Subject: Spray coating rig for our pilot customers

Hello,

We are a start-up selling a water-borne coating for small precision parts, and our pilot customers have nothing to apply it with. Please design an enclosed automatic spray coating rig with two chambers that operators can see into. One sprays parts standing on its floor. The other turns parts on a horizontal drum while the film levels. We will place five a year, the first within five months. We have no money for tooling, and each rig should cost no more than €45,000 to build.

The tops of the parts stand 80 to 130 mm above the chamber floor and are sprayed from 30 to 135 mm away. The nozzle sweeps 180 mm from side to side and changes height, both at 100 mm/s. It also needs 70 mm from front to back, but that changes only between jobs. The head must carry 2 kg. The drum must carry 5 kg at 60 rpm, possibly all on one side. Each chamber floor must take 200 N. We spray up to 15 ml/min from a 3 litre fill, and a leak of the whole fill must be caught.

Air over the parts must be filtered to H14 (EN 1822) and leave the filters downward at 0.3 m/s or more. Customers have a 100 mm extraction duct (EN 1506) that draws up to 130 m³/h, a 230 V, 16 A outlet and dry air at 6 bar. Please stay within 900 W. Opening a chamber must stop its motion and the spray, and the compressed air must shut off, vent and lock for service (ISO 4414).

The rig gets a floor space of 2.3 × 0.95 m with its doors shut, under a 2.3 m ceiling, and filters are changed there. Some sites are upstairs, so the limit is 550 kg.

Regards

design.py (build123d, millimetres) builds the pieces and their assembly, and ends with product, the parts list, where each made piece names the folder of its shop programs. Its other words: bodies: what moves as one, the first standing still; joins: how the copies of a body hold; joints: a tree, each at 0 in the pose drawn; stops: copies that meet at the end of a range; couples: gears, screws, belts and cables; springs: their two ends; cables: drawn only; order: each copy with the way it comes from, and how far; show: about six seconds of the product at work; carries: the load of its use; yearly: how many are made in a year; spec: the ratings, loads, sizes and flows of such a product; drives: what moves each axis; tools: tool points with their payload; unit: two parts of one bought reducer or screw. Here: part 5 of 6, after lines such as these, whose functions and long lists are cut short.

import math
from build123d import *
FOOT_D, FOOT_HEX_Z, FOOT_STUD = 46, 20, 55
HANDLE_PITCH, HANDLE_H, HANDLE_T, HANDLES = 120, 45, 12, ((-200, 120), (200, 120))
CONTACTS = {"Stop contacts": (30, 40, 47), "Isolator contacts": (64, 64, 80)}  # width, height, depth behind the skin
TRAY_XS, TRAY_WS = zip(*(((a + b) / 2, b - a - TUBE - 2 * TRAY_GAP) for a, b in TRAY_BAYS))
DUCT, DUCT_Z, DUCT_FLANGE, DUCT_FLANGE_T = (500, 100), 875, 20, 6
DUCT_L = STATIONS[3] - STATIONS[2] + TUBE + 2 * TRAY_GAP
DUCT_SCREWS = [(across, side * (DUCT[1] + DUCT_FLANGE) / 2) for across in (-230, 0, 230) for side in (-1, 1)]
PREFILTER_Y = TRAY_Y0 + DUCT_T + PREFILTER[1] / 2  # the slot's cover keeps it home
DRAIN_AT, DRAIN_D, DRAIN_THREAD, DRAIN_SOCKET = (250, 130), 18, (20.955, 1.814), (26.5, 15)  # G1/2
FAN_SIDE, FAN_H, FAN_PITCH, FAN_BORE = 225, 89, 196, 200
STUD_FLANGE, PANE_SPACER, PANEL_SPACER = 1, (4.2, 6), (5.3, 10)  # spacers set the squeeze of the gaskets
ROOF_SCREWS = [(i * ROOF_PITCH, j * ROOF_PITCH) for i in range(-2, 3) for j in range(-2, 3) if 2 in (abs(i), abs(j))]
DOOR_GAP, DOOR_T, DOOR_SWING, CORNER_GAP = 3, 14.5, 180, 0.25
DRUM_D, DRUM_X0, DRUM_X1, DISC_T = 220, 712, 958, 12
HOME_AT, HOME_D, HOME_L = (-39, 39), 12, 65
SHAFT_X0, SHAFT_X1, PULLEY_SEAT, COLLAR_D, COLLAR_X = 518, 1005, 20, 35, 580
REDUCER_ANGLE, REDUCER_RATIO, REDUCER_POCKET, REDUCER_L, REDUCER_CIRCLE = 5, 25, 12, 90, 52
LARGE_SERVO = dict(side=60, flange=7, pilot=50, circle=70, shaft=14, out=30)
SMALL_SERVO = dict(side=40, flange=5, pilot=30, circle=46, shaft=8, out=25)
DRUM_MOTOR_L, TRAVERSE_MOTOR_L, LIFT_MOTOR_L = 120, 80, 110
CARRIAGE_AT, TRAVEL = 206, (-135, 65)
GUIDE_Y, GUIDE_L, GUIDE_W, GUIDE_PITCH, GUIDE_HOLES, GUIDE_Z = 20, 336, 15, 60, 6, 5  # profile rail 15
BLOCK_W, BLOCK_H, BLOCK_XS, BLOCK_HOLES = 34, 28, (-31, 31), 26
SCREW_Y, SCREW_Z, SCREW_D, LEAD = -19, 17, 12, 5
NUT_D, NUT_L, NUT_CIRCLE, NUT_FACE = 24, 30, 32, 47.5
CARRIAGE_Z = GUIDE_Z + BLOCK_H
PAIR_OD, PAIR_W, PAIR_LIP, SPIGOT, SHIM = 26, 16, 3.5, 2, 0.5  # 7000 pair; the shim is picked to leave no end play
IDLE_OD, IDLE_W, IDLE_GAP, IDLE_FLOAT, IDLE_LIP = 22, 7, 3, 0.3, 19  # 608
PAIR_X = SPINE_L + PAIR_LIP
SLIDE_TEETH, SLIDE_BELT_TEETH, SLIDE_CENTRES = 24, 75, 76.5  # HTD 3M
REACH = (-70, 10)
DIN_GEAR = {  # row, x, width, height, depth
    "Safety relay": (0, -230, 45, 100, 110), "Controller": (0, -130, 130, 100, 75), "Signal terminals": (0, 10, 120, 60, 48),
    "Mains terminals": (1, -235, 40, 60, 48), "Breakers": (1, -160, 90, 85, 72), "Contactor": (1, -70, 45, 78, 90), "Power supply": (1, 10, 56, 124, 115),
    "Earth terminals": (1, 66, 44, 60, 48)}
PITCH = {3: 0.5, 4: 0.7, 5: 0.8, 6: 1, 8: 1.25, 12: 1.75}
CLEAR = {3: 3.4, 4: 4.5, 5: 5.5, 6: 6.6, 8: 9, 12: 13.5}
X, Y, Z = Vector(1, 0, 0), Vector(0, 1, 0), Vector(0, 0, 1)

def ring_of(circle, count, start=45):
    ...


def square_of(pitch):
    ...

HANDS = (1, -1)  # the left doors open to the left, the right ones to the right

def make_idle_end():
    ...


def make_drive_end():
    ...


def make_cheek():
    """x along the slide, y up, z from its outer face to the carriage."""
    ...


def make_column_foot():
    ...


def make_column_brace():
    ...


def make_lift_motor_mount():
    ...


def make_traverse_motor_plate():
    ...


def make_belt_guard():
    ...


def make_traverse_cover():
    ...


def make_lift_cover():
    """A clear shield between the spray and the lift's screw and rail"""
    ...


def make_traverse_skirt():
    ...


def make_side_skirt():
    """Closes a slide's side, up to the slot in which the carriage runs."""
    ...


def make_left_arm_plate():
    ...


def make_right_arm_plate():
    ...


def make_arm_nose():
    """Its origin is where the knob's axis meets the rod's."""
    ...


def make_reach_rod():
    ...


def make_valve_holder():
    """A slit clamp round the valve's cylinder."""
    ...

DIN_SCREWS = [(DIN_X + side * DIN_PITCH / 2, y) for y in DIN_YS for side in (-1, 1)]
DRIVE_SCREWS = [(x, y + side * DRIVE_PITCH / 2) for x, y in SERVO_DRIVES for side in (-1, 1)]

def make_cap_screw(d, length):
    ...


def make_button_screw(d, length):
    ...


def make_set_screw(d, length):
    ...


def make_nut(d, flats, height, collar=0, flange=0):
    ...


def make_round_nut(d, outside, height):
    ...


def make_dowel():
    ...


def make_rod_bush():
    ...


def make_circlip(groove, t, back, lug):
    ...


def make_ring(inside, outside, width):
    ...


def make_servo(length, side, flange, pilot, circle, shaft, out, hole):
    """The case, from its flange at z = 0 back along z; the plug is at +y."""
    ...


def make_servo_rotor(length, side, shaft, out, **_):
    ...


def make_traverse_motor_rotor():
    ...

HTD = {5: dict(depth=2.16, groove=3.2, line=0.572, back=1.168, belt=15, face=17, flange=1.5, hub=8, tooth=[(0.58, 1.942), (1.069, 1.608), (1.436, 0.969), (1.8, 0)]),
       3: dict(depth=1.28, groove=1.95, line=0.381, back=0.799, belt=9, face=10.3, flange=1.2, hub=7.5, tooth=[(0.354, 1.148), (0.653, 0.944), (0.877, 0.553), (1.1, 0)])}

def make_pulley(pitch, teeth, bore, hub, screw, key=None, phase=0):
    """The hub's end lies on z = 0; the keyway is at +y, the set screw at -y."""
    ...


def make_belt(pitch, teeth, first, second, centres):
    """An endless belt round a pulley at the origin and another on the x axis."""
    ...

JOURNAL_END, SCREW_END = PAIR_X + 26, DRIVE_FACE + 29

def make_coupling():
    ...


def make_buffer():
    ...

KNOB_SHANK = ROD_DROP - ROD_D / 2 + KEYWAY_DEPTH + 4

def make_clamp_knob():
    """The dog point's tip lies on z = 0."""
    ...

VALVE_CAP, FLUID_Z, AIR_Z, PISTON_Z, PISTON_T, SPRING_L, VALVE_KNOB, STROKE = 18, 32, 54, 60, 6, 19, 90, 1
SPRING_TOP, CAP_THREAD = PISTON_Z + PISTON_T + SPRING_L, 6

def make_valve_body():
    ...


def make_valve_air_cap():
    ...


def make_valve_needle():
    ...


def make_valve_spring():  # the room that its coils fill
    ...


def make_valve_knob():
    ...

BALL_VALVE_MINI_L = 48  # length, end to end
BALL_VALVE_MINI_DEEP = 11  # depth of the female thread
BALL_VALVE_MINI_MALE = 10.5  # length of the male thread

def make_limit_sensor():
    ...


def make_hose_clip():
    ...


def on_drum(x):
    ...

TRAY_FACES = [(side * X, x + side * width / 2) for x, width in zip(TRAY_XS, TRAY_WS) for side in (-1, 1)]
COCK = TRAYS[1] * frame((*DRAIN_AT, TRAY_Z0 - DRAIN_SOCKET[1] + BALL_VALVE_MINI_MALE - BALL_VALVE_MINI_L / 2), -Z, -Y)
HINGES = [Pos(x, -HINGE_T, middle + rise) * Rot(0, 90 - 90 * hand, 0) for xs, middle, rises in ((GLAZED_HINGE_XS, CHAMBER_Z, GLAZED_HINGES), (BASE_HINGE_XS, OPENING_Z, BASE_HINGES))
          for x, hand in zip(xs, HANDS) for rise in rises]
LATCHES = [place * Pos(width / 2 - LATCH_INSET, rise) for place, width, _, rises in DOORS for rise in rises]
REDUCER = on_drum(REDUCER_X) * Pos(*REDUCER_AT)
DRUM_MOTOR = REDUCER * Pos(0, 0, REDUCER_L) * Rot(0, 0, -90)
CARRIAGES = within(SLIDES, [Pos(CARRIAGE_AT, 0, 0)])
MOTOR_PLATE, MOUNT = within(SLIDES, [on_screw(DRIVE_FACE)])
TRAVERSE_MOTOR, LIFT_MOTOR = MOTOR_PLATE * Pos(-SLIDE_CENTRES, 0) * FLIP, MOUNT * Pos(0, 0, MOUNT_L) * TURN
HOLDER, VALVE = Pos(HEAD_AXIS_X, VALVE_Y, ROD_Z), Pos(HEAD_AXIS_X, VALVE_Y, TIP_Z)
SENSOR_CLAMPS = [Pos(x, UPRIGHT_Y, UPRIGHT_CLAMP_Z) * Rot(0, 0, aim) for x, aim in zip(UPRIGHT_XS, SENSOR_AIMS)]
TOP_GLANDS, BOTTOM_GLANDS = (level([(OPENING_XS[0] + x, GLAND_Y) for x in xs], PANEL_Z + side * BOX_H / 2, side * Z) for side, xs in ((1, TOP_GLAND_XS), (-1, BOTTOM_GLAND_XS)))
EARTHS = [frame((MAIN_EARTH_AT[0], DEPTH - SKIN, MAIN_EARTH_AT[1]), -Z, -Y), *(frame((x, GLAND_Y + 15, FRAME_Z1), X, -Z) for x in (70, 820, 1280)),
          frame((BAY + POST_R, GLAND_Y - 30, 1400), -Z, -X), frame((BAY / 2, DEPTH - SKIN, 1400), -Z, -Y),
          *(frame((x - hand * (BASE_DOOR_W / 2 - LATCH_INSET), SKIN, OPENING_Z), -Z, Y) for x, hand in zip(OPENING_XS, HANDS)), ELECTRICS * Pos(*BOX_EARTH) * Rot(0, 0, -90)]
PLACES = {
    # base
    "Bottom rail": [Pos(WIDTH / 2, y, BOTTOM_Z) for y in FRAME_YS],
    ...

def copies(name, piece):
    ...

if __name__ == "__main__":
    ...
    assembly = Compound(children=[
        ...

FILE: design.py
        *copies("Nut screw", make_cap_screw(4, 16)),  # Nut screw
        *copies("Idle end", make_idle_end()),  # Idle end
        *copies("Drive end", make_drive_end()),  # Drive end
        *copies("End screw", make_cap_screw(5, 20)),  # End screw
        *copies("Spine dowel", make_dowel()),  # Spine dowel
        *copies("Buffer", make_buffer()),  # Buffer
        *copies("Fixed bearing inner", make_ring(10, 16.4, PAIR_W)),  # Fixed bearing inner

        *copies("Fixed bearing outer", make_ring(16.5, PAIR_OD, PAIR_W)),  # Fixed bearing outer
        *copies("Bearing shim", make_ring(19, PAIR_OD - 0.1, SHIM)),  # Bearing shim
        *copies("Screw lock nut", make_round_nut(10, 16, 8)),  # Screw lock nut
        *copies("Idle bearing inner", make_ring(8, 12.5, IDLE_W)),  # Idle bearing inner
        *copies("Idle bearing outer", make_ring(12.6, IDLE_OD, IDLE_W)),  # Idle bearing outer
        *copies("Screw circlip", make_circlip(7.6, 0.8, 1.5, 2.6)),  # Screw circlip
        *copies("Limit sensor", make_limit_sensor()),  # Limit sensor
        *copies("Limit screw", make_cap_screw(3, 12)),  # Limit screw
        *copies("Traverse screw", make_cap_screw(6, 25)),  # Traverse screw
        *copies("Traverse motor plate", make_traverse_motor_plate()),  # Traverse motor plate
        *copies("Motor plate screw", make_cap_screw(4, 16)),  # Motor plate screw
        *copies("Traverse motor", make_servo(TRAVERSE_MOTOR_L, hole=CLEAR[4], **SMALL_SERVO)),  # Traverse motor
        *copies("Traverse motor rotor", make_traverse_motor_rotor()),  # Traverse motor rotor
        *copies("Traverse motor screw", make_cap_screw(4, 20)),  # Traverse motor screw
        *copies("Traverse motor nut", make_nut(4, 7, 3.2, collar=1.8)),  # Traverse motor nut
        *copies("Traverse pulley", make_pulley(3, SLIDE_TEETH, 8, 16, 4)),  # Traverse pulley
        *copies("Traverse pulley screw", make_set_screw(4, 4)),  # Traverse pulley screw
        *copies("Traverse belt", make_belt(3, SLIDE_BELT_TEETH, SLIDE_TEETH, SLIDE_TEETH, SLIDE_CENTRES)),  # Traverse belt
        *copies("Belt guard", make_belt_guard()),  # Belt guard
        *copies("Guard screw", make_cap_screw(4, 35)),  # Guard screw
        *copies("Traverse cover", make_traverse_cover()),  # Traverse cover
        *copies("Traverse skirt", make_traverse_skirt()),  # Traverse skirt
        *copies("Traverse cover screw", make_button_screw(4, 8)),  # Traverse cover screw
        *copies("Skirt screw", make_button_screw(4, 8)),  # Skirt screw
        *copies("Lift cover", make_lift_cover()),  # Lift cover
        *copies("Lift cover screw", make_button_screw(4, 8)),  # Lift cover screw
        *copies("Side skirt", make_side_skirt()),  # Side skirt
        *copies("Side skirt screw", make_button_screw(3, 6)),  # Side skirt screw
        *copies("Cheek", make_cheek()),  # Cheek
        *copies("Cheek screw", make_button_screw(5, 16)),  # Cheek screw
        *copies("Column foot", make_column_foot()),  # Column foot
        *copies("Cheek dowel", make_dowel()),  # Cheek dowel
        *copies("Foot dowel", make_dowel()),  # Foot dowel
        *copies("Foot top screw", make_cap_screw(4, 16)),  # Foot top screw
        *copies("Foot under screw", make_cap_screw(5, 16)),  # Foot under screw
        *copies("Column brace", make_column_brace()),  # Column brace
        *copies("Brace screw", make_cap_screw(5, 20)),  # Brace screw
        *copies("Lift motor mount", make_lift_motor_mount()),  # Lift motor mount
        *copies("Coupling", make_coupling()),  # Coupling
        *copies("Lift motor", make_servo(LIFT_MOTOR_L, hole=CLEAR[4], **SMALL_SERVO)),  # Lift motor
        *copies("Lift motor rotor", make_servo_rotor(LIFT_MOTOR_L, **SMALL_SERVO)),  # Lift motor rotor
        *copies("Lift motor screw", make_cap_screw(4, 70)),  # Lift motor screw
        *copies("Left arm plate", make_left_arm_plate()),  # Left arm plate
        *copies("Right arm plate", make_right_arm_plate()),  # Right arm plate
        *copies("Arm screw", make_button_screw(5, 16)),  # Arm screw
        *copies("Arm nose", make_arm_nose()),  # Arm nose
        *copies("Rod bush", make_rod_bush()),  # Rod bush
        *copies("Clamp knob", make_clamp_knob()),  # Clamp knob
        *copies("Reach rod", make_reach_rod()),  # Reach rod
        *copies("Valve holder", make_valve_holder()),  # Valve holder
        *copies("Pinch screw", make_cap_screw(5, 30)),  # Pinch screw
        *copies("Holder set screw", make_set_screw(5, 10)),  # Holder set screw
        *copies("Valve body", make_valve_body()),  # Valve body
        *copies("Valve air cap", make_valve_air_cap()),  # Valve air cap
        *copies("Valve needle", make_valve_needle()),  # Valve needle
        *copies("Valve spring", make_valve_spring()),  # Valve spring
        *copies("Valve knob", make_valve_knob()),  # Valve knob
        *copies("Hose clip", make_hose_clip()),  # Hose clip
        *copies("Clip screw", make_button_screw(4, 8)),  # Clip screw
        *copies("Cable clamp", make_hose_clip()),  # Cable clamp
        *copies("Clamp screw", make_button_screw(4, 8)),  # Clamp screw
    ])

# ---------------------------------------------------------------- the product


def every(*names):
    return [f"{name}-{k}" for name in names for k in range(1, len(PLACES[name]) + 1)]


def share(k, *names, of=2):
    """The k-th share of the copies of each of these pieces."""
    return [copy for name in names for all_ in [every(name)] for copy in all_[k * len(all_) // of:(k + 1) * len(all_) // of]]


def made(material, finish, *names):
    return {name: {"folder": name.lower().replace(" ", "_"), "material": material, "finish": finish} for name in names}


def bought(label, material, finish, grams, threads=(), **more):
    return {"bought": label, "material": material, "finish": finish, "grams": grams, **({"threads": list(threads)} if threads else {}), **more}


def thread(male, d, pitch, z0, z1, at=(0, 0)):
    return {"male": male, "d": d, "pitch": pitch, "from": [*at, z0], "to": [*at, z1]}


def pulley_thread(d, bore, hub, pitch):
    z = HTD[pitch]["hub"] / 2
    return {"male": False, "d": d, "pitch": PITCH[d], "from": [0, -hub / 2, z], "to": [0, -bore / 2, z]}


WHITE, GREY, STAINLESS, ALUMINIUM, DARK = "#e9e9f2 paint", "#9ea4a4 paint", "brushed stainless steel", "aluminium", "#55585e paint"
STANDARD = {
    "BEARING 608": ["Idle bearing inner", "Idle bearing outer"],
    "BEARING 6205": ["Drum bearing inner", "Drum bearing outer"],
    "CLINCH M5": ["Slot clinch nut", "Tap clinch nut", "Fan clinch nut", "Stop clinch nut", "Lamp clinch nut", "Panel clinch nut", "Door clinch nut"],
    "CLINCH M6": ["Shelf clinch nut"],
    "ISO10511 M4": ["Traverse motor nut"],
    "ISO10642 M5x10": ["Hinge door screw"],
    "ISO10642 M5x20": ["Hinge post screw"],
    "ISO2338 4x12": ["Spine dowel", "Cheek dowel", "Foot dowel"],
    "ISO4026 M4x4": ["Traverse pulley screw"],
    "ISO4026 M4x5": ["Upright set screw"],
    "ISO4026 M4x6": ["Sensor clamp screw"],
    "ISO4026 M5x10": ["Holder set screw"],
    "ISO4026 M5x8": ["Reducer pulley screw"],
    "ISO4026 M6x12": ["Drum pulley screw"],
    "ISO4026 M6x8": ["Hub set screw"],
    "ISO4035 M12": ["Foot lock nut"],
    "ISO4035 M12x1": ["Home sensor nut"],
    "ISO4762 M3x12": ["Limit screw"],
    "ISO4762 M3x16": ["Part sensor screw"],
    "ISO4762 M4x10": ["Drum guard screw", "Block screw"],
    "ISO4762 M4x12": ["Drive screw", "Air gear screw"],
    "ISO4762 M4x16": ["Switch screw", "Upright foot screw", "Guide screw", "Nut screw", "Motor plate screw", "Foot top screw"],
    "ISO4762 M4x20": ["Traverse motor screw"],
    "ISO4762 M4x35": ["Guard screw"],
    "ISO4762 M4x70": ["Lift motor screw"],
    "ISO4762 M5x12": ["Fan screw", "Stop screw"],
    "ISO4762 M5x16": ["Drum motor screw", "Foot under screw"],
    "ISO4762 M5x20": ["End screw", "Brace screw"],
    "ISO4762 M5x30": ["Pinch screw"],
    "ISO4762 M6x10": ["Home flag"],
    "ISO4762 M6x20": ["Standing screw", "Hub screw"],
    "ISO4762 M6x25": ["Traverse screw"],
    "ISO4762 M6x80": ["Filter screw"],
    "ISO4762 M8x30": ["Bed screw"],
    "ISO4762 M8x40": ["Frame bolt", "Hood bolt"],
    "ISO4762 M8x55": ["Bay bolt"],
    "ISO7380 M3x6": ["Side skirt screw"],
    "ISO7380 M4x12": ["DIN rail screw", "Strap screw"],
    "ISO7380 M4x8": ["Clamp screw", "Traverse cover screw", "Lift cover screw", "Skirt screw", "Clip screw"],
    "ISO7380 M5x12": ["Handle screw"],
    "ISO7380 M5x14": ["Cap screw"],
    "ISO7380 M5x16": ["Cover screw", "Tray screw", "Plate screw", "Cheek screw", "Arm screw"],
    "ISO7380 M5x8": ["Lamp screw", "Panel screw", "Link screw"],
    "ISO7380 M6x12": ["Pillar screw", "Lid screw"],
    "ISO7380 M6x20": ["Upright top screw"],
    "ISO7380 M6x30": ["Tie screw"],
    "ISO7380 M8x25": ["Bar screw"],
    "MAGNET 30x7": ["Pendant magnet"],
    "NYLON M6": ["Lid washer"],
}
HINGE = "surface hinge 50 x 44, stainless, 180 degrees"
LATCH = "quarter-turn latch with L handle and friction spring, M16 x 1 body with flats, grip 22, stainless"
REDUCER_NAME = "planetary reducer 60 mm, 25:1, 40 N m, with input clamp hub"
DRUM_SERVO = "AC servo motor 60 mm, 230 V 200 W, 0.64 N m, with brake and absolute encoder"
TRAVERSE_SERVO = "AC servo motor 40 mm, 230 V 100 W, 0.32 N m, with absolute encoder and a flat on its shaft"
LIFT_SERVO = "AC servo motor 40 mm, 230 V 100 W, 0.32 N m, with brake and absolute encoder"
GUIDE = "profile rail and carriage 15, hardened stainless, with wipers and lubricant packs, 336 long, 9 kN"
BALL_SCREW = "ball screw and nut 12 x 5, hardened stainless, with wipers and lubricant pack, thread 348.5 long, a flat on its drive end, 4 kN"
PAIR = "angular contact ball bearing pair 7000 DB, 10 x 26 x 16, stainless, sealed"
SPRAY_VALVE = "air-atomising spray valve 25.4 x 104, air cylinder 4.8 to 6 bar, 0.71 orifice"
FAN = "EC fan motor with mixed-flow impeller and housing, 225 mm, 230 V 170 W, IP54, speed input 0 to 10 V, 600 m3/h at 400 Pa"
GLAND = "cable gland M25 x 1.5 with multi-hole seal, nylon, IP68"
SOCKET = "mains inlet connector 230 V 16 A, 2 poles and earth, M25 x 1.5, with moulded-on lead, IP67"
PENDANT_SOCKET = "circular panel socket M23, 17 poles, 24 V, M25 x 1.5, IP67"
INLET = "bulkhead air fitting G1/4, M20 x 1.5"
SEAL = "self-adhesive soft EPDM foam strip 10 x 6, semi-closed cells, 3 kPa at 25% squeeze"
DRAIN_COCK = "mini ball valve G1/2, male to female, T handle, 15 bar"
STOP = "mushroom emergency stop for a 22 mm hole, head 40, turned to release, with two NC contacts"
ISOLATOR = "mains isolator switch 230 V 20 A, 2-pole, 22 mm hole, with a sealed terminal housing, IP65"
SPACER = bought("round spacer M4 x 7, plain, outside 6, stainless", "stainless steel 304", "stainless steel", 0.8)
FLANGE_NUT = bought("flange lock nut DIN 6926 M4, stainless", "stainless steel 304", "stainless steel", 1.3, [thread(False, 4, 0.7, 0, 5.4)])
STUD = bought("weld stud M4 x 16, ISO 13918 PT, stainless", "stainless steel 304", "stainless steel", 1.4, [thread(True, 4, 0.7, 2, 16)])

PIECES = {
    **made("mild steel S235", WHITE, "Bottom rail", "Top rail", "Cross rail", "Tray rail", "Base post", "Left hinge post", "Right hinge post", "Rear post", "Door sill", "Plate rail",
           "Drum bearer", "Traverse bearer", "Deck rib", "Base jamb", "Base jamb rail", "Frame bush", "Frame sleeve"),
    **made("mild steel S235", GREY, "Exhaust spigot"),
    **made("steel DC01", WHITE, "Floor", "Front skin", "Rear skin", "Left skin", "Right skin", "Rear cover", "Left base door", "Right base door", "Control box", "Box side", "Box lid"),
    **made("steel DC01", GREY, "Left hood", "Right hood", "Bay cover", "Bay end", "Hood end", "Roof panel", "Bay panel"),
    **made("galvanised steel DX51D", "zinc steel", "Pneumatic plate", "Fan shelf"),
    **made("stainless steel 304", GREY, "Chamber post", "Chamber hinge post", "Chamber latch post", "Left chamber rail", "Right chamber rail", "Left rear sill", "Right rear sill",
           "Chamber side rail", "Rail sleeve", "Left rear wall", "Right rear wall", "Bay wall", "Chamber jamb", "Left jamb rail", "Right jamb rail", "Window frame",
           "Left glazed door", "Right glazed door"),
    **made("stainless steel 304", STAINLESS, "Fan box", "Return tray", "Spray tray", "Tray side", "Blind side", "Prefilter ledge", "Prefilter curb", "Pan runner", "Pan stop", "Catch pan", "Slot cover",
           "Drum deck", "Spray deck", "Grate", "Drip tray", "Tank strap", "Left shelf", "Right shelf", "Seat bar", "Filter clamp", "Traverse cover", "Traverse skirt", "Side skirt"),
    **made("stainless steel 304", "polished stainless steel", "Drum bar", "Tie rod", "Drum shaft", "Reach rod"),
    **made("PC", "clear", "Window pane", "Left pane", "Right pane", "Lift cover"),
    **made("foam", "#4a4d50 rubber", "Window gasket", "Left pane gasket", "Right pane gasket", "Roof gasket"),
    "Bay gasket": {"folder": "roof_gasket", "material": "foam", "finish": "#4a4d50 rubber"},
    **made("PA12", "#3c3e42 plastic", "Drum belt guard"),
    **made("acetal (POM)", "#d8d8de plastic", "Work stop"),
    **made("aluminium 6061-T6", ALUMINIUM, "Drum bed", "Head plate", "Support plate", "Drum disc", "Drum hub", "Bearing cap", "Traverse bed", "Column", "Idle end", "Drive end", "Carriage",
           "Cheek", "Column foot", "Column brace", "Lift motor mount", "Traverse motor plate", "Belt guard", "Left arm plate", "Right arm plate", "Arm nose", "Valve holder",
           "Upright", "Upright foot", "Upright top", "Sensor clamp", "Lid pillar"),
    **{name: {"bought": size, "finish": "ground steel" if "BEARING" in size else "stainless steel"} for size, names in STANDARD.items() for name in names},
    **{name: {"bought": "BEARING 608", "material": "stainless steel 420", "finish": "ground steel"} for name in STANDARD["BEARING 608"]},  # sealed and stainless, as mist gets in at the carriages' slots
    **{name: {"bought": size, "material": "stainless steel 17-4PH", "finish": "stainless steel"} for size in ("CLINCH M5", "CLINCH M6") for name in STANDARD[size]
       if name not in ("Fan clinch nut", "Panel clinch nut")},  # the hardened kind, for 304 sheet
    "Levelling foot": bought("levelling foot M12 x 55, base 46, 450 kg", "stainless steel 304", "stainless steel", 165, [thread(True, 12, 1.75, FOOT_HEX_Z, FOOT_HEX_Z + FOOT_STUD)]),
    "Foot weld nut": bought("weld nut DIN 929 M12", "mild steel S235", WHITE, 15, [thread(False, 12, 1.75, 0, 10)]),
    "Canopy nut": bought("serrated flange nut M8, class 8, zinc plated, DIN 6923", "zinc steel", "zinc steel", 7.9, [thread(False, 8, 1.25, 0, 8)]),
    "Earth stud": bought("weld stud M6 x 12, ISO 13918 PT, stainless", "stainless steel 304", "stainless steel", 2.6, [thread(True, 6, 1, STUD_FLANGE, 12)]),
    "Earth lug": bought("ring terminal M6, 4 mm2", "copper", "tin", 2),
    "Earth nut": bought("serrated flange nut M6, class 8, zinc plated, DIN 6923", "zinc steel", "zinc steel", 3.2, [thread(False, 6, 1, 0, 6)]),
    "Reducer screw": bought("hex flange bolt M5 x 16, class 8.8, zinc plated, DIN 6921", "zinc steel", "zinc steel", 4.9, [thread(True, 5, 0.8, -1.6, -16)]),
    "Thumb screw": bought("knurled thumb screw M5 x 8, with collar, head 20 x 11.5", "stainless steel 303", "stainless steel", 15, [thread(True, 5, 0.8, 0, -8)]),
    "Panel spacer": bought("spacer washer 5.3 x 10 x 2, stainless", "stainless steel 304", "stainless steel", 0.9),
    "Tray spacer": bought("spacer washer 5.3 x 10 x 4, stainless", "stainless steel 304", "stainless steel", 1.8),  # picked from 3 to 5 thick, to suit the welded frame
    "Handle": bought("bow handle, 120 between centres, 45 high, tapped M5", "aluminium 6063", "aluminium", 70, [thread(False, 5, 0.8, 0, 12, (side * HANDLE_PITCH / 2, 0)) for side in (-1, 1)]),
    **{f"{name} rivet nut": bought(f"flush-head blind rivet nut M{d}, stainless", "stainless steel 304", "stainless steel", 0.3 * d, [thread(False, d, PITCH[d], -4, -10)])
       for name, d in (("Cover", 5), ("Tray", 5), ("Plate", 5), ("Hinge", 5), ("Switch", 4), ("Sill", 4), ("Gear", 4))},
    "Window stud": STUD, "Door stud": STUD, "Window spacer": SPACER, "Pane spacer": SPACER, "Window nut": FLANGE_NUT, "Pane nut": FLANGE_NUT,
    "Duct link": bought("flexible duct connector 500 x 100, 110 to 140 long, coated fabric between flanges with gaskets and M5 nuts", "stainless steel 304", "grey paint", 950,
                        [thread(False, 5, 0.8, *ends, at) for ends in ((0, DUCT_FLANGE_T), (DUCT_L, DUCT_L - DUCT_FLANGE_T)) for at in DUCT_SCREWS]),
    "Drain socket": bought("half socket G1/2 for welding, EN 10241, stainless", "stainless steel 316", "stainless steel", 28, [thread(False, *DRAIN_THREAD, DRAIN_SOCKET[1], 0)]),
    "Drain cock": bought(DRAIN_COCK, "brass", "nickel", 95, [
        {"male": end < 0, "d": DRAIN_THREAD[0], "pitch": DRAIN_THREAD[1], "from": [end * BALL_VALVE_MINI_L / 2, 0, 0], "to": [end * (BALL_VALVE_MINI_L / 2 - length), 0, 0]}
        for end, length in ((-1, BALL_VALVE_MINI_MALE), (1, BALL_VALVE_MINI_DEEP))]),
    "Drain cock handle": bought(DRAIN_COCK, "aluminium", "red paint", 8),
    "Pressure tap": bought("push-in pneumatic fitting M5, 4 mm tube, straight, 10 bar", "brass", "nickel", 7.7, [thread(True, 5, 0.8, 0, -4)]),
    "Prefilter": bought("G4 panel filter 490 x 390 x 45", "card", "white", 500),
    "Main filter": bought("H14 panel filter 610 x 610 x 69 with gasket and two handles, 600 m3/h", "aluminium 6063", "white", 4300),
    "Fan": bought(FAN, "PA6-GF30", "black plastic", 1700),
    "Fan impeller": bought(FAN, "PA6-GF30", "black plastic", 600),
    **dict.fromkeys(("Cable gland", "Box gland"), bought(GLAND, "PA6", "light grey plastic", 18, [thread(True, 25, 1.5, 0, -10)])),
    **dict.fromkeys(("Gland nut", "Box gland nut"), bought(GLAND, "PA6", "light grey plastic", 3, [thread(False, 25, 1.5, 0, 6)])),
    "Grommet": bought("EPDM membrane grommet, hole 16, pierced for three cables", "rubber EPDM", "black rubber", 1.3),
    "Mains inlet": bought(SOCKET, "PA6 V0", "black plastic", 45, [thread(True, 25, 1.5, 0, -12)]),
    "Mains inlet nut": bought(SOCKET, "PA6 V0", "black plastic", 3, [thread(False, 25, 1.5, 0, 6)]),
    "Air inlet": bought(INLET, "brass", "nickel", 65, [thread(True, 20, 1.5, 0, -20)]),
    "Air inlet nut": bought(INLET, "brass", "nickel", 9, [thread(False, 20, 1.5, 0, 6)]),
    "Emergency stop": bought(STOP, "PA6", "red plastic", 28, [thread(True, 22, 1.5, 0, -14)]),
    "Pendant": bought("hand-held operator panel 24 V 6 W with touch screen, keys, emergency stop and enabling switch, coiled lead to 4 m, IP65", "ABS", "dark grey plastic", 870),
    "Pendant plug": bought("circular cable plug M23, 17 poles, 24 V, with cord grip, IP67", "brass", "nickel", 95, [thread(False, 23, 1, 8, 18)]),
    "Pendant socket": bought(PENDANT_SOCKET, "brass", "nickel", 60, [thread(True, 25, 1.5, 0, -12), thread(True, 23, 1, 18, 6)]),
    "Pendant socket nut": bought(PENDANT_SOCKET, "brass", "nickel", 18, [thread(False, 25, 1.5, 0, 6)]),
    "Isolator": bought(ISOLATOR, "PA6", "red plastic", 35, [thread(True, 22, 1.5, 0, -14)]),
    **{name: bought(label, "PA6 V0", "grey plastic", grams) for name, label, grams in zip(CONTACTS, (STOP, ISOLATOR), (28, 150))},
    "Button nut": bought("fixing ring M22 x 1.5", "PA6", "grey plastic", 3, [thread(False, 22, 1.5, 0, 6)]),
    "DIN rail": bought("DIN rail 35 x 7.5, 400 long, with spring clips on its devices", "galvanised steel DX51D", "zinc steel", 140),
    "Safety relay": bought("configurable safety relay 24 V, six two-channel inputs, four safe outputs, manual reset, DIN rail clip", "PC V0", "yellow plastic", 260),
    "Controller": bought("PLC 24 V, 14 inputs, 10 outputs, two analogue inputs, an analogue output, servo and panel bus, DIN rail clip", "PC V0", "dark grey plastic", 480),
    "Signal terminals": bought("three-level terminal blocks 24 V, 22 ways, DIN rail clip", "PA6 V0", "grey plastic", 220),
    "Mains terminals": bought("terminal blocks 230 V 24 A, L N PE, DIN rail clip", "PA6 V0", "grey plastic", 90),
    "Earth terminals": bought("earth terminal blocks 4 mm2, 8 ways, bonded to the rail, DIN rail clip", "PA6 V0", "green plastic", 120),
    "Breakers": bought("RCD type B with circuit breakers (fuses) 230 V, 10 A, 4 A and 2 A, DIN rail clip", "PA6 V0", "white plastic", 560),
    "Contactor": bought("safety contactor 230 V 18 A, 24 V coil, DIN rail clip", "PA6 V0", "dark grey plastic", 480),
    "Power supply": bought("power supply 230 V to 24 V 5 A, DIN rail clip", "aluminium 5052", "aluminium", 620),
    "Servo drive": bought("servo drive 230 V 200 W, 1.6 A, 5 A peak, safe torque off, brake output", "PC V0", "dark grey plastic", 800),
    "Lockout valve": bought("manual air shut-off valve 3/2, G1/4, exhausts its outlet, for a padlock, 10 bar", "aluminium A380", "grey paint", 170),
    "Regulator": bought("manifold air filter regulator with gauge, G1/4 supply running through, G1/8 outlet, 0.5 to 8 bar", "aluminium A380", "grey paint", 320),
    "Solenoid valve": bought("solenoid valve 3/2, G1/8, 24 V 3 W, 8 bar", "aluminium 6061", "aluminium", 160),
    "Pressure switch": bought("air pressure switch 24 V, 1 to 10 bar", "PA6", "black plastic", 90),
    "Filter switch": bought("differential pressure switch 24 V, 20 to 300 Pa", "PC", "grey plastic", 130),
    "Airflow switch": bought("thermal airflow switch 24 V, 0.1 to 2 m/s, with analogue output, IP67", "PBT-GF30", "grey plastic", 70),
    "Pressure tank": bought("fluid pressure tank 4 litres, 6.9 bar, with relief valve and level switch", "stainless steel 304", "polished stainless steel", 3600),
    "Tank label": bought("self-adhesive aluminium label 105 x 70 x 0.3, print sealed under anodising: 'Only water-borne coating and water-based cleaner. Solvent mist can catch fire.'",
                         "aluminium 5052", "yellow paint", 6),
    "Door switch": bought("coded magnetic guard lock 24 V, two channels", "PA6", "grey plastic", 140),
    "Door target": bought("coded target with sprung armature for a magnetic guard lock", "PA6", "grey plastic", 40),
    "Lamp": bought("sealed LED bar lamp 24 V 8 W, 290 long", "aluminium 6063", "white plastic", 170),
    "Part sensor": bought("diffuse photoelectric sensor 24 V", "PBT-GF30", "dark grey plastic", 20),
    "Limit sensor": bought("flat inductive limit sensor 24 V, sensing at its side, 4 mm range on all metals (factor 1)", "PBT-GF30", "black plastic", 8),
    "Home sensor": bought("inductive sensor M12 x 1, 24 V, 4 mm range on all metals (factor 1)", "brass", "nickel", 28, [thread(True, HOME_D, 1, 0, -HOME_L)]),
    **{name: bought(SEAL, "foam", "#4a4d50 rubber", grams) for name, grams in (("Left door seal", 24), ("Right door seal", 22), ("Base door seal", 28), ("Tray seal", 6),
                                                                             ("Fan box seal", 2), ("Side seal", 6), ("Lid seal", 21))},
    "Hinge fixed leaf": bought(HINGE, "stainless steel 316", "grey steel", 62),
    "Hinge door leaf": bought(HINGE, "stainless steel 316", "grey steel", 38),
    "Latch body": bought(LATCH, "stainless steel 316", "satin chrome", 40, [thread(True, 16, 1, 0, 20)]),
    "Latch wing": bought(LATCH, "stainless steel 316", "satin chrome", 72),
    "Latch nut": bought(LATCH, "stainless steel 316", "stainless steel", 4, [thread(False, 16, 1, 0, 5)]),
    "Latch cam": bought(LATCH, "stainless steel 316", "stainless steel", 14),
    "Hub key": bought("parallel key DIN6885 A 8 x 7 x 25, steel C45", "steel C45", "bright steel", 10),
    "Pulley key": bought("parallel key DIN6885 A 6 x 6 x 20, steel C45", "steel C45", "bright steel", 5.3),
    "Shaft circlip": bought("shaft circlip DIN 471 25 x 1.2, groove 23.9 x 1.3", "spring steel", "blackened spring steel", 1.8, flexible=True),
    "Screw circlip": bought("narrow-lug circlip for an 8 mm shaft, 0.8 thick, stainless", "stainless spring steel 301", "stainless steel", 0.2, flexible=True),
    "Shaft seal": bought("rotary shaft seal 35 x 52 x 7, FKM jacket, PTFE lip", "rubber FKM", "black rubber", 16),
    "Reducer case": bought(REDUCER_NAME, "steel C45", "grey steel", 850, [thread(False, 5, 0.8, 0, 10, at) for at in ring_of(REDUCER_CIRCLE, 4)]
                           + [thread(False, 5, 0.8, REDUCER_L, REDUCER_L - 12, at) for at in ring_of(LARGE_SERVO["circle"], 4)]),
    "Reducer output": bought(REDUCER_NAME, "alloy steel 42CrMo4", "bright steel", 300),
    "Reducer input": bought(REDUCER_NAME, "alloy steel 42CrMo4", "bright steel", 110),
    "Drum motor": bought(DRUM_SERVO, "aluminium A380", DARK, 1050),
    "Drum motor rotor": bought(DRUM_SERVO, "steel C45", "bright steel", 350),
    "Traverse motor": bought(TRAVERSE_SERVO, "aluminium A380", "#8a8d92 paint", 370),
    "Traverse motor rotor": bought(TRAVERSE_SERVO, "steel C45", "bright steel", 110),
    "Lift motor": bought(LIFT_SERVO, "aluminium A380", "#8a8d92 paint", 560),
    "Lift motor rotor": bought(LIFT_SERVO, "steel C45", "bright steel", 140),
    "Drum pulley": bought("timing pulley HTD 5M, 60 teeth, 15 mm belt, bore 20, keyway", "steel C45", "blackened steel", 1080, [pulley_thread(6, PULLEY_SEAT, 50, 5)]),
    "Reducer pulley": bought("timing pulley HTD 5M, 30 teeth, 15 mm belt, bore 14, keyway", "steel C45", "blackened steel", 270, [pulley_thread(5, 14, 33, 5)]),
    "Traverse pulley": bought("timing pulley HTD 3M, 24 teeth, 9 mm belt, bore 8", "aluminium 6061", "aluminium", 14, [pulley_thread(4, 8, 16, 3)]),
    "Drum belt": bought("timing belt round-tooth 5 mm, 15 wide, endless, 550 long, 110 teeth", "rubber", "black rubber", 28, flexible=True),
    "Traverse belt": bought("timing belt round-tooth 3 mm, 9 wide, endless, 225 long, 75 teeth", "rubber", "black rubber", 5, flexible=True),
    "Guide rail": bought(GUIDE, "stainless steel 420", "ground steel", 490),
    "Guide block": bought(GUIDE, "stainless steel 420", "ground steel", 180, [thread(False, 4, 0.7, BLOCK_H, BLOCK_H - 5, at) for at in square_of(BLOCK_HOLES)]),
    "Ball screw": bought(BALL_SCREW, "stainless steel 420", "bright steel", 330, [thread(True, SCREW_D, LEAD, -IDLE_GAP, PAIR_X), thread(True, 10, 1, JOURNAL_END, PAIR_X + PAIR_W - 2)]),
    "Ball nut": bought(BALL_SCREW, "stainless steel 420", "grey steel", 137, [thread(False, SCREW_D, LEAD, -NUT_L, 10)]),
    "Fixed bearing inner": bought(PAIR, "stainless steel 420", "ground steel", 14),
    "Fixed bearing outer": bought(PAIR, "stainless steel 420", "ground steel", 26),
    "Bearing shim": bought("shim ring DIN 988 19 x 26 x 0.5, stainless", "stainless spring steel 301", "stainless steel", 1),
    "Screw lock nut": bought("self-locking bearing nut M10 x 1, 16 x 8, stainless", "stainless steel 303", "stainless steel", 7, [thread(False, 10, 1, 0, 8)]),
    "Coupling": bought("disc coupling 19 x 26, bores 8 and 8, clamp hubs, 1 N m", "aluminium 7075", "aluminium", 16),
    "Buffer": bought("rubber buffer 10 x 6 with stud M4 x 6", "rubber", "black rubber", 1.6, [thread(True, 4, 0.7, 0, -6)]),
    "Clamp knob": bought("knob screw M8 x 48 with dog point, stainless", "stainless steel 303", "chrome", 190, [thread(True, 8, 1.25, 5, KNOB_SHANK - 2)]),
    "Rod bush": bought("flanged plain bush 16 x 18 x 12, flange 24, plastic", "filled pa6 with solid lubricant", "dark grey plastic", 1.2),
    "Valve body": bought(SPRAY_VALVE, "stainless steel 303", "polished stainless steel", 245, [thread(True, 20, 1, VALVE_CAP, VALVE_CAP + CAP_THREAD + 2), thread(False, 18, 1, VALVE_KNOB, SPRING_TOP - 2)]),
    "Valve air cap": bought(SPRAY_VALVE, "stainless steel 303", "polished stainless steel", 15, [thread(False, 20, 1, VALVE_CAP + CAP_THREAD, VALVE_CAP)]),
    "Valve needle": bought(SPRAY_VALVE, "stainless steel 303", "polished stainless steel", 25),
    "Valve spring": bought(SPRAY_VALVE, "stainless spring steel 301", "stainless steel", 5),
    "Valve knob": bought(SPRAY_VALVE, "stainless steel 303", "polished stainless steel", 28, [thread(True, 18, 1, VALVE_KNOB, SPRING_TOP)]),
    "Hose clip": bought("hose guide clip 13 mm, nylon", "PA6", "grey plastic", 2),
    "Cable clamp": bought("cable clamp 13 mm with rubber lining", "PA6", "grey plastic", 3),
}

# Bodies and joints
DOOR_NAMES = ("left glazed door", "right glazed door", "left base door", "right base door")
LATCH_DOORS = (0, 0, 1, 1, 2, 3)
DOOR_SHEETS = [f"{name.capitalize()}-1" for name in DOOR_NAMES]
DOOR_SEALS = ["Left door seal-1", "Right door seal-1", "Base door seal-1", "Base door seal-2"]
JAMBS = [share(k, "Chamber jamb") + every(f"{name} jamb rail") for k, name in enumerate(("Left", "Right"))] + [share(k, "Base jamb", "Base jamb rail") for k in (0, 1)]
EARTHED = ["Rear skin-1", "Fan shelf-1", "Drum deck-1", "Spray deck-1", "Bay wall-1", "Bay cover-1", *DOOR_SHEETS[2:], "Control box-1"]


def earth_point(sheet):
    return [f"Earth {part}-{EARTHED.index(sheet) + 1}" for part in ("stud", "lug", "nut")]


ON_DOORS = [[f"{name} pane gasket-1", f"{name} pane-1", *share(k, "Door stud", "Pane spacer", "Pane nut", "Door target")] for k, name in enumerate(("Left", "Right"))]
ON_DOORS += [earth_point(sheet) for sheet in DOOR_SHEETS[2:]]
SLIDE_FIXED = ("Guide rail", "Guide screw", "Idle end", "Drive end", "End screw", "Spine dowel", "Buffer", "Fixed bearing outer", "Bearing shim", "Idle bearing outer", "Limit sensor", "Limit screw")
SLIDE_MOVING = ("Guide block", "Carriage", "Block screw", "Ball nut", "Nut screw")
SLIDE_TURNING = ("Ball screw", "Fixed bearing inner", "Screw lock nut", "Idle bearing inner", "Screw circlip")


def latches_of(door):
    return [k + 1 for k, owner in enumerate(LATCH_DOORS) if owner == door]


BODIES = {
    "cabinet": every("Bottom rail"),
    "drum": every("Drum shaft", "Hub key", "Pulley key", "Drum hub", "Hub screw", "Hub set screw", "Drum disc", "Drum bar", "Bar screw", "Home flag", "Drum bearing inner",
                  "Shaft circlip", "Drum pulley", "Drum pulley screw"),
    "reducer output": every("Reducer output", "Reducer pulley", "Reducer pulley screw"),
    "drum rotor": every("Drum motor rotor", "Reducer input"),
    "traverse screw": share(0, *SLIDE_TURNING, "Traverse pulley", "Traverse pulley screw"),
    "traverse rotor": every("Traverse motor rotor") + share(1, "Traverse pulley", "Traverse pulley screw"),
    "column": share(0, *SLIDE_MOVING, "Hose clip", "Clip screw") + share(1, *SLIDE_FIXED)
    + every("Cheek", "Cheek screw", "Column foot", "Foot top screw", "Foot under screw", "Column", "Column brace", "Brace screw", "Lift motor mount", "Lift motor", "Lift motor screw",
            "Cable clamp", "Clamp screw", "Cheek dowel", "Foot dowel", "Lift cover", "Lift cover screw") + [copy for k in (1, 2) for copy in share(k, "Side skirt", "Side skirt screw", of=3)],
    "lift screw": share(1, *SLIDE_TURNING) + every("Coupling", "Lift motor rotor"),
    "arm": share(1, *SLIDE_MOVING, "Hose clip", "Clip screw") + every("Left arm plate", "Right arm plate", "Arm screw", "Arm nose", "Rod bush"),
    "knob": every("Clamp knob"),
    "head": every("Reach rod", "Valve holder", "Pinch screw", "Holder set screw", "Valve body", "Valve air cap", "Valve knob", "Valve spring"),
    "needle": every("Valve needle"),
    "drain cock": every("Drain cock handle"),
    **{f"fan {k}": [f"Fan impeller-{k}"] for k in (1, 2)},
    **{name: [DOOR_SHEETS[k], *ON_DOORS[k], *share(k, "Door clinch nut", "Hinge door leaf", "Hinge door screw", of=4), *(f"Latch {part}-{n}" for n in latches_of(k) for part in ("body", "nut"))]
       for k, name in enumerate(DOOR_NAMES)},
    **{f"latch {n}": [f"Latch wing-{n}", f"Latch cam-{n}"] for n in range(1, len(LATCHES) + 1)},
}


def joint(name, kind, on, moves, place, axis, span=None, **more):
    return {"name": name, "type": kind, "on": on, "moves": moves, "at": list(place.position), "axis": list(axis), **({"range": list(span)} if span else {}), **more}


JOINTS = [
    joint("drum", "hinge", "cabinet", "drum", on_drum(DRUM_X0), X),
    joint("reducer output", "hinge", "cabinet", "reducer output", REDUCER, X),
    joint("drum rotor", "hinge", "cabinet", "drum rotor", DRUM_MOTOR, X),
    joint("traverse", "slide", "cabinet", "column", CARRIAGES[0] * Pos(0, GUIDE_Y, CARRIAGE_Z), X, TRAVEL),
    joint("traverse screw", "hinge", "cabinet", "traverse screw", MOTOR_PLATE, X),
    joint("traverse rotor", "hinge", "cabinet", "traverse rotor", TRAVERSE_MOTOR, X),
    joint("lift", "slide", "column", "arm", CARRIAGES[1] * Pos(0, GUIDE_Y, CARRIAGE_Z), Z, TRAVEL),
    joint("lift screw", "hinge", "column", "lift screw", MOUNT, Z),
    joint("knob", "screw", "arm", "knob", PLACES["Clamp knob"][0], Z, (0, 16 * 360), pitch=PITCH[8], comes_out=True),  # half a turn frees the rod
    joint("reach", "slide", "arm", "head", PLACES["Arm nose"][0], Y, REACH, after={"knob": 180}, holds_by=["Clamp knob-1", "Reach rod-1"]),
    joint("needle", "slide", "head", "needle", VALVE * Pos(0, 0, PISTON_Z), Z, (0, STROKE)),
    joint("drain cock", "hinge", "cabinet", "drain cock", COCK, -Y, (0, 90), holds_by=["Drain cock handle-1", "Drain cock-1"]),
    *(joint(f"fan {k}", "hinge", "cabinet", f"fan {k}", place * Pos(0, 0, FAN_H / 2), Z) for k, place in enumerate(PLACES["Fan"], 1)),
    *(joint(name, "hinge", "cabinet", name, HINGES[2 * k], -HANDS[k % 2] * Z, (0, DOOR_SWING), after={f"latch {n}": 90 for n in latches_of(k)}) for k, name in enumerate(DOOR_NAMES)),
    *(joint(f"latch {n}", "hinge", DOOR_NAMES[door], f"latch {n}", LATCHES[n - 1], Y, (0, 90), holds_by=[f"Latch wing-{n}", f"Latch body-{n}"]) for n, door in enumerate(LATCH_DOORS, 1)),
]
END_STOPS = [
    *({"joint": "reach", "at": end, "between": ["Reach rod-1", "Clamp knob-1"]} for end in REACH),
    {"joint": "needle", "at": 0, "between": ["Valve needle-1", "Valve body-1"]},
    {"joint": "needle", "at": STROKE, "between": ["Valve needle-1", "Valve knob-1"]},
    *({"joint": name, "at": 0, "between": [DOOR_SHEETS[k], DOOR_SEALS[k]]} for k, name in enumerate(DOOR_NAMES)),
    *({"joint": name, "at": DOOR_SWING, "between": [f"Hinge door leaf-{2 * k + 1}", f"Hinge fixed leaf-{2 * k + 1}"]} for k, name in enumerate(DOOR_NAMES)),
    *({"joint": f"latch {n}", "at": end, "between": [f"Latch wing-{n}", f"Latch body-{n}"]} for n in range(1, len(LATCHES) + 1) for end in (0, 90)),
]


# Joins. The frames are MIG or TIG welded; skins, floor, jambs and walls are stitch welded to them; studs by capacitor discharge.
# Stitched seams, the floor's edges, and the beds of decks, chamber frame, shelves and all the canopy's flanges, are closed with sealant, which is left out
def joined(kind, firsts, seconds):
    """Each of firsts to one of seconds, which share them out evenly in order."""
    return [[first, seconds[k * len(seconds) // len(firsts)], kind] for k, first in enumerate(firsts)]


def between(kind, copy, others):
    return [[copy, other, kind] for other in others]


FRONT_POSTS = ["Base post-1", "Left hinge post-1", "Base post-3", "Base post-4", "Right hinge post-1"]
REAR_POSTS = ["Base post-2", *every("Rear post")]
TROUGHS = ["Fan box-1", "Return tray-1", "Spray tray-1"]
SIDES = ["Blind side-1", *every("Tray side"), "Blind side-2"]
CHAMBER_FRONT = ["Chamber hinge post-1", "Chamber latch post-1", "Chamber latch post-2", "Chamber hinge post-2"]
CHAMBER_REAR = every("Chamber post")
OPENINGS = [[*CHAMBER_FRONT[2 * k:2 * k + 2], f"{name} chamber rail-1", f"{name} chamber rail-2"] for k, name in enumerate(("Left", "Right"))]
OPENINGS += [[*FRONT_POSTS[1 + 2 * k:3 + 2 * k], f"Door sill-{k + 1}", "Top rail-1"] for k in (0, 1)]
SLEEVED_RAILS = [(f"{name} chamber rail-1", f"{name} rear sill-1") for name in ("Left", "Right")] + [(f"{name} chamber rail-2", f"{name} chamber rail-3") for name in ("Left", "Right")]
JOINS = [
    *(j for rail in every("Cross rail") for j in between("weld", rail, every("Bottom rail"))),
    *(j for rail in every("Tray rail") for j in between("weld", rail, every("Top rail"))),
    *(j for k, posts in enumerate((FRONT_POSTS, REAR_POSTS), 1) for post in posts for j in between("weld", post, [f"Bottom rail-{k}", f"Top rail-{k}"])),
    *([nut, f"Bottom rail-{k % 2 + 1}", "weld"] for k, nut in enumerate(every("Foot weld nut"))),
    *(j for k in (0, 1) for rail in share(k, "Door sill") for j in between("weld", rail, FRONT_POSTS[1 + 2 * k:3 + 2 * k])),
    *(j for k in (0, 1) for rail in share(k, "Plate rail") for j in between("weld", rail, share(k, "Rear post"))),
    *(j for k, name in enumerate(("Drum bearer", "Traverse bearer")) for bar in every(name) for j in between("weld", bar, share(k + 1, "Tray rail", of=3))),
    *(j for rib in every("Deck rib") for j in between("weld", rib, share(2, "Tray rail", of=3))),
    *between("weld", "Floor-1", every("Cross rail")),
    *([strip, member, "weld"] for strips, members in zip(JAMBS, OPENINGS) for strip, member in zip(strips, members)),
    *joined("weld", every("Earth stud"), EARTHED),
    *between("weld", "Front skin-1", ["Bottom rail-1", "Top rail-1", *FRONT_POSTS]),
    *between("weld", "Rear skin-1", ["Bottom rail-2", "Top rail-2", *REAR_POSTS]),
    *between("weld", "Left skin-1", ["Cross rail-1", "Tray rail-1", "Front skin-1", "Rear skin-1"]),
    *between("weld", "Right skin-1", ["Cross rail-5", "Tray rail-6", "Front skin-1", "Rear skin-1"]),
    *(j for k, name in enumerate(("Left", "Right")) for piece in (f"{name} chamber rail-1", f"{name} chamber rail-2") for j in between("weld", piece, CHAMBER_FRONT[2 * k:2 * k + 2])),
    *(j for k, name in enumerate(("Left", "Right")) for piece in (f"{name} chamber rail-3", f"{name} rear sill-1", f"{name} rear wall-1") for j in between("weld", piece, CHAMBER_REAR[2 * k:2 * k + 2])),
    *(j for n, (k, wall) in enumerate(((0, "Bay wall-1"), (2, "Window frame-1"), (3, "Window frame-2"))) for piece in (*share(n, "Chamber side rail", of=3), wall)
      for j in between("weld", piece, [CHAMBER_FRONT[k], CHAMBER_REAR[k]])),
    [*CHAMBER_FRONT[1:3], "weld"], [*CHAMBER_REAR[1:3], "weld"],
    *([sleeve, f"Top rail-{k % 2 + 1}", "weld"] for k, sleeve in enumerate(every("Frame bush", "Frame sleeve"))),
    *([sleeve, SLEEVED_RAILS[k // 4][k % 2], "weld"] for k, sleeve in enumerate(every("Rail sleeve"))),
    *joined("crimp", every("Gear rivet nut")[:len(DIN_SCREWS + DRIVE_SCREWS)], every("Control box")),
    *joined("crimp", every("Gear rivet nut")[len(DIN_SCREWS + DRIVE_SCREWS):], every("Pneumatic plate")),
    *joined("crimp", every("Cover rivet nut"), every("Rear post")),
    *joined("crimp", every("Tray rivet nut"), every("Tray rail")),
    *joined("crimp", every("Plate rivet nut"), every("Plate rail")),
    *joined("crimp", every("Hinge rivet nut"), every("Chamber hinge post", "Left hinge post", "Right hinge post")),
    *joined("crimp", every("Switch rivet nut"), every("Chamber latch post")),
    *joined("crimp", every("Sill rivet nut"), every("Left rear sill", "Right rear sill")),
    *joined("weld", every("Window stud"), every("Window frame")),
    *joined("weld", every("Door stud"), DOOR_SHEETS[:2]),
    *joined("weld", SIDES, TROUGHS),
    *(j for k, ledge in enumerate(every("Prefilter ledge"), 1) for j in between("weld", ledge, [TROUGHS[k], *SIDES[2 * k:2 * k + 2], f"Prefilter curb-{k}"])),
    *between("weld", "Spray tray-1", every("Pan runner", "Drain socket")),
    *between("weld", "Pan stop-1", every("Pan runner")),
    *between("weld", "Control box-1", every("Box side")),
    *joined("weld", every("Seat bar"), every("Left shelf", "Right shelf")),
    *between("weld", "Bay cover-1", ["Bay end-1", "Left hood-1", "Exhaust spigot-1"]),
    *between("weld", "Right hood-1", ["Left hood-1", "Hood end-1"]),
    # A clinch nut, of the hardened kind in stainless sheet, is pressed in until the sheet flows into its groove; it is drawn plain, at the size of its hole
    *joined("press", every("Panel clinch nut"), every("Left hood", "Right hood", "Bay end")),
    *joined("press", every("Slot clinch nut"), TROUGHS[1:]),
    *joined("press", every("Tap clinch nut"), every("Spray tray")),
    *joined("press", every("Door clinch nut"), DOOR_SHEETS),
    *joined("press", every("Fan clinch nut"), every("Fan shelf")),
    *joined("press", every("Stop clinch nut"), every("Spray deck")),
    *(j for name in ("Shelf clinch nut", "Lamp clinch nut") for j in joined("press", every(name), every("Left shelf", "Right shelf"))),
    *joined("snap", every("Grommet"), every("Left shelf", "Right shelf")),
    *(j for seal, strips in zip(DOOR_SEALS, JAMBS) for j in between("glue", seal, strips)),
    *joined("glue", every("Fan box seal", "Tray seal"), TROUGHS),
    *joined("glue", every("Side seal"), SIDES),
    ["Lid seal-1", "Box lid-1", "glue"],
    *joined("rests", every("Prefilter"), every("Prefilter ledge")),
    *between("rests", "Catch pan-1", every("Pan runner")),
    *between("rests", "Grate-1", every("Deck rib")[:-1]),
    *between("glue", "Pendant-1", every("Pendant magnet")),
    *joined("magnet", every("Pendant magnet"), every("Left skin")),
    ["Drip tray-1", "Floor-1", "rests"], ["Pressure tank-1", "Drip tray-1", "rests"], ["Tank label-1", "Pressure tank-1", "glue"],
    *([f"{name}-1", f"DIN rail-{row + 1}", "clamp"] for name, (row, *_) in DIN_GEAR.items()),
    *joined("press", every("Drum bearing inner"), every("Drum shaft")),
    ["Shaft seal-1", "Support plate-1", "press"],
    *joined("press", every("Spine dowel"), every("Traverse bed", "Column")),
    *joined("press", every("Cheek dowel", "Foot dowel"), ["Cheek-1", "Column foot-1"]),
    *joined("press", every("Rod bush"), every("Arm nose")),
    ["Reducer input-1", "Drum motor rotor-1", "clamp"],
    *between("clamp", "Coupling-1", ["Ball screw-2", "Lift motor rotor-1"]),
    ["Valve holder-1", "Valve body-1", "clamp"],
]


# Order of assembly. Screws and set screws on the drum, the pulleys, the slides and the arm go in with medium thread locker; those of the lift cover go in dry, as it cracks polycarbonate.
def put(names, way=None, travel=60, **more):
    step = {"put": [copy for name in ([names] if isinstance(names, str) else names) for copy in (every(name) if name in PLACES else [name])], **more}
    return {**step, "from": list(way), "travel": travel} if way else step


def group(name, *steps):
    return {"group": name, "steps": list(steps)}


def moved(names, *path):
    return put(names, path=[list(move) for move in path])

def earthed(sheet):
    way = EARTHS[EARTHED.index(sheet)].z_axis.direction
    return [put(part, way, 20) for part in earth_point(sheet)]


def upright_steps(k):
    across = SENSOR_CLAMPS[k].x_axis.direction
    ways = {"Upright foot": None, "Upright": Z, "Upright set screw": -Y, "Sensor clamp": Z, "Sensor clamp screw": across, "Part sensor": -across, "Part sensor screw": -across,
            "Upright top": Z, "Upright top screw": Z}
    return [group(f"upright {k + 1}", *(put(share(k, name), way, 130) for name, way in ways.items())), moved(f"@upright {k + 1}", 5 * Z, -80 * Y, 700 * Z)]


def slide_steps(k, spine_name, along, up):
    """Rail, carriage, screw and end plates of one slide."""
    def own(*names):
        return share(k, *names)

    return [
        group(f"{spine_name} carriage", put(own("Carriage")), put(own("Ball nut", "Ball screw"), along, 500), put(own("Nut screw"), along)),
        group(f"{spine_name} idle end", put(own("Idle end")), put(own("Buffer")[:1], along)),
        group(f"{spine_name} drive end", put(own("Drive end")), put(own("Buffer")[1:], -along)),
        group(spine_name.lower(), put(spine_name), put(own("Spine dowel")[:2], -along), put(own("Spine dowel")[2:], along), put(own("Guide rail", "Guide block"), up), put(own("Guide screw")[:2], up),
              put(own("Guide screw")[2:], up, aside={copy: list(TRAVEL[0] * along) for copy in own("Guide block")}),
              put(f"@{spine_name} carriage", up, 100), put(own("Block screw"), up),
              put(f"@{spine_name} drive end", along, 100), put(own("End screw")[2:], along), put(own("Fixed bearing inner", "Fixed bearing outer"), along, 80), put(own("Screw lock nut"), along),
              put(own("Bearing shim"), along), put(own("Idle bearing inner", "Idle bearing outer"), -along), put(own("Screw circlip"), -along), put(f"@{spine_name} idle end", -along), put(own("End screw")[:2], -along),
              put(own("Limit sensor"), Z if k == 0 else Y), put(own("Limit screw"), Z if k == 0 else Y))]


def door_steps(k):
    glazing = (share(k, "Door stud"), ON_DOORS[k][0], ON_DOORS[k][1], share(k, "Pane spacer"), share(k, "Door target"), share(k, "Pane nut"))
    inner = [put(parts, Y) for parts in glazing] if k < 2 else earthed(DOOR_SHEETS[k])
    latch = lambda *parts: [f"Latch {part}-{n}" for n in latches_of(k) for part in parts]
    return [group(DOOR_NAMES[k], put(DOOR_SHEETS[k]), put(share(k, "Door clinch nut", of=4), Y), *inner,
                  *(put([f"Latch body-{n}", f"Latch wing-{n}"], -Y) for n in latches_of(k)), put(latch("nut"), Y),
                  *(put([f"Hinge fixed leaf-{n}", f"Hinge door leaf-{n}"], -Y) for n in (2 * k + 1, 2 * k + 2)), put(share(k, "Hinge door screw", of=4), -Y)),
            put(f"@{DOOR_NAMES[k]}", -Y, 200), put(share(k, "Hinge post screw", of=4), -Y),
            moved(latch("cam"), 120 * Y, *((-165 * HANDS[k] * X, 900 * Z) if k < 2 else (400 * X, 35 * Z, 900 * Y)))]  # through the roof, or from the rear


def tray_steps(k):
    """The fan box or a tray, welded up and sealed on the bench, then brought in from the rear and raised between its rails."""
    name, (left, right), inner = TROUGHS[k][:-2].lower(), SIDES[2 * k:2 * k + 2], []
    if k > 0:
        inner += [put(share(k - 1, "Slot clinch nut"), Y), put(f"Prefilter ledge-{k}", X, 700), put(f"Prefilter curb-{k}", X, 700)]
    if k > 1:
        inner += [put("Tap clinch nut", -Y), put("Pan runner-1", X), put("Pan runner-2", -X), put("Pan stop", Z, 100), put("Drain socket", -Z)]
    return [group(name, put(TROUGHS[k]), *inner, put(left, -X), put(right, X), put(f"Side seal-{2 * k + 1}", -X), put(f"Side seal-{2 * k + 2}", X),
                  put(every("Fan box seal", "Tray seal")[2 * k:2 * k + 2], Z)),
            moved(f"@{name}", -45 * Z, *[(TRAY_XS[1] - TRAY_XS[0]) * X][k:], 900 * Y)]


def link_screw_steps():
    """From inside the trays, past the prefilters' windows."""
    pairs = [(every("Link screw")[k:k + 2], place) for k, place in enumerate(PLACES["Link screw"]) if k % 2 == 0]
    return [moved(pair, 130 * place.z_axis.direction, (PREFILTER_Y - place.position.Y) * Y, 400 * Z) for pair, place in pairs]


def with_handles(k, sheet, out):
    return [group(f"cover {k + 1}", put(sheet), put(share(k, "Handle", of=3), out), put(share(k, "Handle screw", of=3), -out)), put(f"@cover {k + 1}", out)]


(ROOF_NUTS, BAY_NUTS), (ROOF_SPACERS, BAY_SPACERS), (ROOF_BOLTS, BAY_SCREWS) = (
    (every(name)[:-len(ROOF_SCREWS)], every(name)[-len(ROOF_SCREWS):]) for name in ("Panel clinch nut", "Panel spacer", "Panel screw"))
ORDER = [
    # base
    put("Bottom rail"), put("Foot weld nut", -Z), put("Cross rail", Z), put("Floor", Z), put(FRONT_POSTS + REAR_POSTS, Z, 100),
    put("Door sill", -Y), put("Plate rail", Y), put("Top rail", Z), put("Tray rail", Z), put(["Drum bearer", "Traverse bearer", "Deck rib"], Z), put(["Frame bush", "Frame sleeve"], Z),
    put("Base jamb", -Y), put("Base jamb rail", -Y),
    group("rear skin", put("Rear skin"), *earthed("Rear skin-1")), put("Front skin", -Y), put("@rear skin", Y), put("Left skin", -X), put("Right skin", X),
    put("Cover rivet nut", Y), put(["Plate rivet nut", *share(1, "Hinge rivet nut")], -Y),
    *(moved(share(k, "Tray rivet nut", of=6), -40 * out, 200 * Z) for k, (out, _) in enumerate(TRAY_FACES)),
    group("feet", put("Levelling foot"), put("Foot lock nut", Z, 80)), put("@feet", -Z, 80),
    put(["Mains inlet", "Air inlet"], Y), moved(["Mains inlet nut", "Air inlet nut"], -100 * Y, 1000 * Z),
    # return duct
    *(step for k in range(3) for step in tray_steps(k)),
    put("Tray spacer", Z), *(moved(share(k, "Tray screw", of=6), -40 * out, 200 * Z) for k, (out, _) in enumerate(TRAY_FACES)),
    moved("Duct link", -300 * Z, 400 * X, -900 * Y), *link_screw_steps(),
    moved(["Drain cock", "Drain cock handle"], -40 * Z, -900 * Y), put("Pressure tap", Y, 200),
    # controls, control box and air
    put(["Emergency stop", "Isolator", "Pendant socket"], -X, 100), moved(["Button nut", "Pendant socket nut"], 700 * X, -900 * Y), moved(list(CONTACTS), 700 * X, -900 * Y),
    *(group(f"gear row {row + 1}", put(f"DIN rail-{row + 1}"), *(put(name, -X, 600) for name in reversed(DIN_GEAR) if DIN_GEAR[name][0] == row)) for row in (0, 1)),
    group("electrics", put("Control box"), put("Box side-1", -X), put("Box side-2", X), *earthed("Control box-1"), put(every("Gear rivet nut")[:len(DIN_SCREWS + DRIVE_SCREWS)], -Y, 200),
          put("@gear row 1", -Y, 200), put("@gear row 2", -Y, 200), put("DIN rail screw", -Y, 200), put("Servo drive", -Y, 200), put("Drive screw", -Y, 200),
          put("Lid pillar", -Y, 200), put("Pillar screw", Y)),
    group("pneumatics", put("Pneumatic plate"), put(every("Gear rivet nut")[len(DIN_SCREWS + DRIVE_SCREWS):], -Y),
          put(["Lockout valve", "Regulator", "Solenoid valve", "Pressure switch", "Filter switch"], -Y), put("Air gear screw", -Y, 100)),
    put("@electrics", -Y, 900), put("@pneumatics", -Y, 900), put("Plate screw", -Y, 900),
    *(step for way, part in ((Z, slice(len(TOP_GLANDS))), (-Z, slice(len(TOP_GLANDS), None))) for step in (
        moved(every("Box gland")[part], 30 * way, *([900 * Y] if way == Z else [-300 * Y, 150 * Z, -900 * Y])), moved(every("Box gland nut")[part], -30 * way, -900 * Y))),
    group("box lid", put("Box lid"), put("Lid seal", Y)), put("@box lid", -Y, 900), put("Lid washer", -Y, 900), put("Lid screw", -Y, 900),
    moved("Drip tray", -30 * Y, 105 * Z, -900 * Y), moved("Pressure tank", 105 * Z, -900 * Y), put("Tank label", -Y, 900), put("Tank strap", -Y, 900), put("Strap screw", -Y),
    # decks
    group("fan shelf", put("Fan shelf"), *earthed("Fan shelf-1"), put("Fan clinch nut", -Z), *(put([f"Fan-{k}", f"Fan impeller-{k}"], Z) for k in (1, 2)), put("Fan screw", Z, 120),
          put(every("Cable gland")[4:], Z), put(every("Gland nut")[4:], -Z)),
    group("drum deck", put("Drum deck"), *earthed("Drum deck-1"), put("Cable gland-1", Z), put("Gland nut-1", -Z)),
    group("spray deck", put("Spray deck"), *earthed("Spray deck-1"), put("Stop clinch nut", -Z), put("Work stop", Z), put("Stop screw", Z),
          put(every("Cable gland")[1:4], Z), put(every("Gland nut")[1:4], -Z)),
    put("@fan shelf", Z), put("@drum deck", Z), put("@spray deck", Z),
    # drum
    *(group(f"drum end {k + 1}", put(share(k, "Drum disc")), put(share(k, "Drum hub"), way), put(share(k, "Hub screw") + every("Home flag")[k:], way)) for k, way in enumerate((-X, X))),
    group("seal plate", put("Support plate-1"), put("Shaft seal", -X), put("Home sensor", X, 80), put("Home sensor nut-1", X), put("Home sensor nut-2", -X), put("Tie rod", -X), put(share(1, "Tie screw"), X)),
    group("drum drive", put(["Reducer case", "Reducer output", "Reducer input"]), put(["Drum motor", "Drum motor rotor"], X), put("Drum motor screw", X, 140)),
    group("drum pulleys", put(["Drum pulley", "Reducer pulley"]), put("Drum belt", in_place="wound")),
    group("drum unit", put("Drum shaft"), put("Hub key-1", Z), put("@drum end 1", X, 400), put("Hub set screw-1", -Z, 120), put("Drum bar", X), put(share(0, "Bar screw"), -X),
          put("Hub key-2", Z, 30), put("@drum end 2", X, 100), put(share(1, "Bar screw"), X), put("Hub set screw-2", -Z, 120),
          put("@seal plate", -X, 250), put("Head plate", -X, 100), put(share(0, "Tie screw"), -X),
          put(share(0, "Drum bearing inner", "Drum bearing outer"), -X, 80), put("Shaft circlip-1", -X), put("Bearing cap", -X), put("Cap screw", -X),
          put(share(1, "Drum bearing inner", "Drum bearing outer"), X), put("Shaft circlip-2", X), put("Support plate-2", X),
          put("Drum bed", -Z), put("Standing screw", -Z), put("@drum drive", X, 500), put("Reducer screw", -X),
          put("Pulley key", Z), put("@drum pulleys", -X), put(["Drum pulley screw", "Reducer pulley screw"], -Z, 30),  # a spanner reaches the reducer's bolts behind its pulley, to tension the belt
          put("Drum belt guard", -X), put("Drum guard screw", -X)),
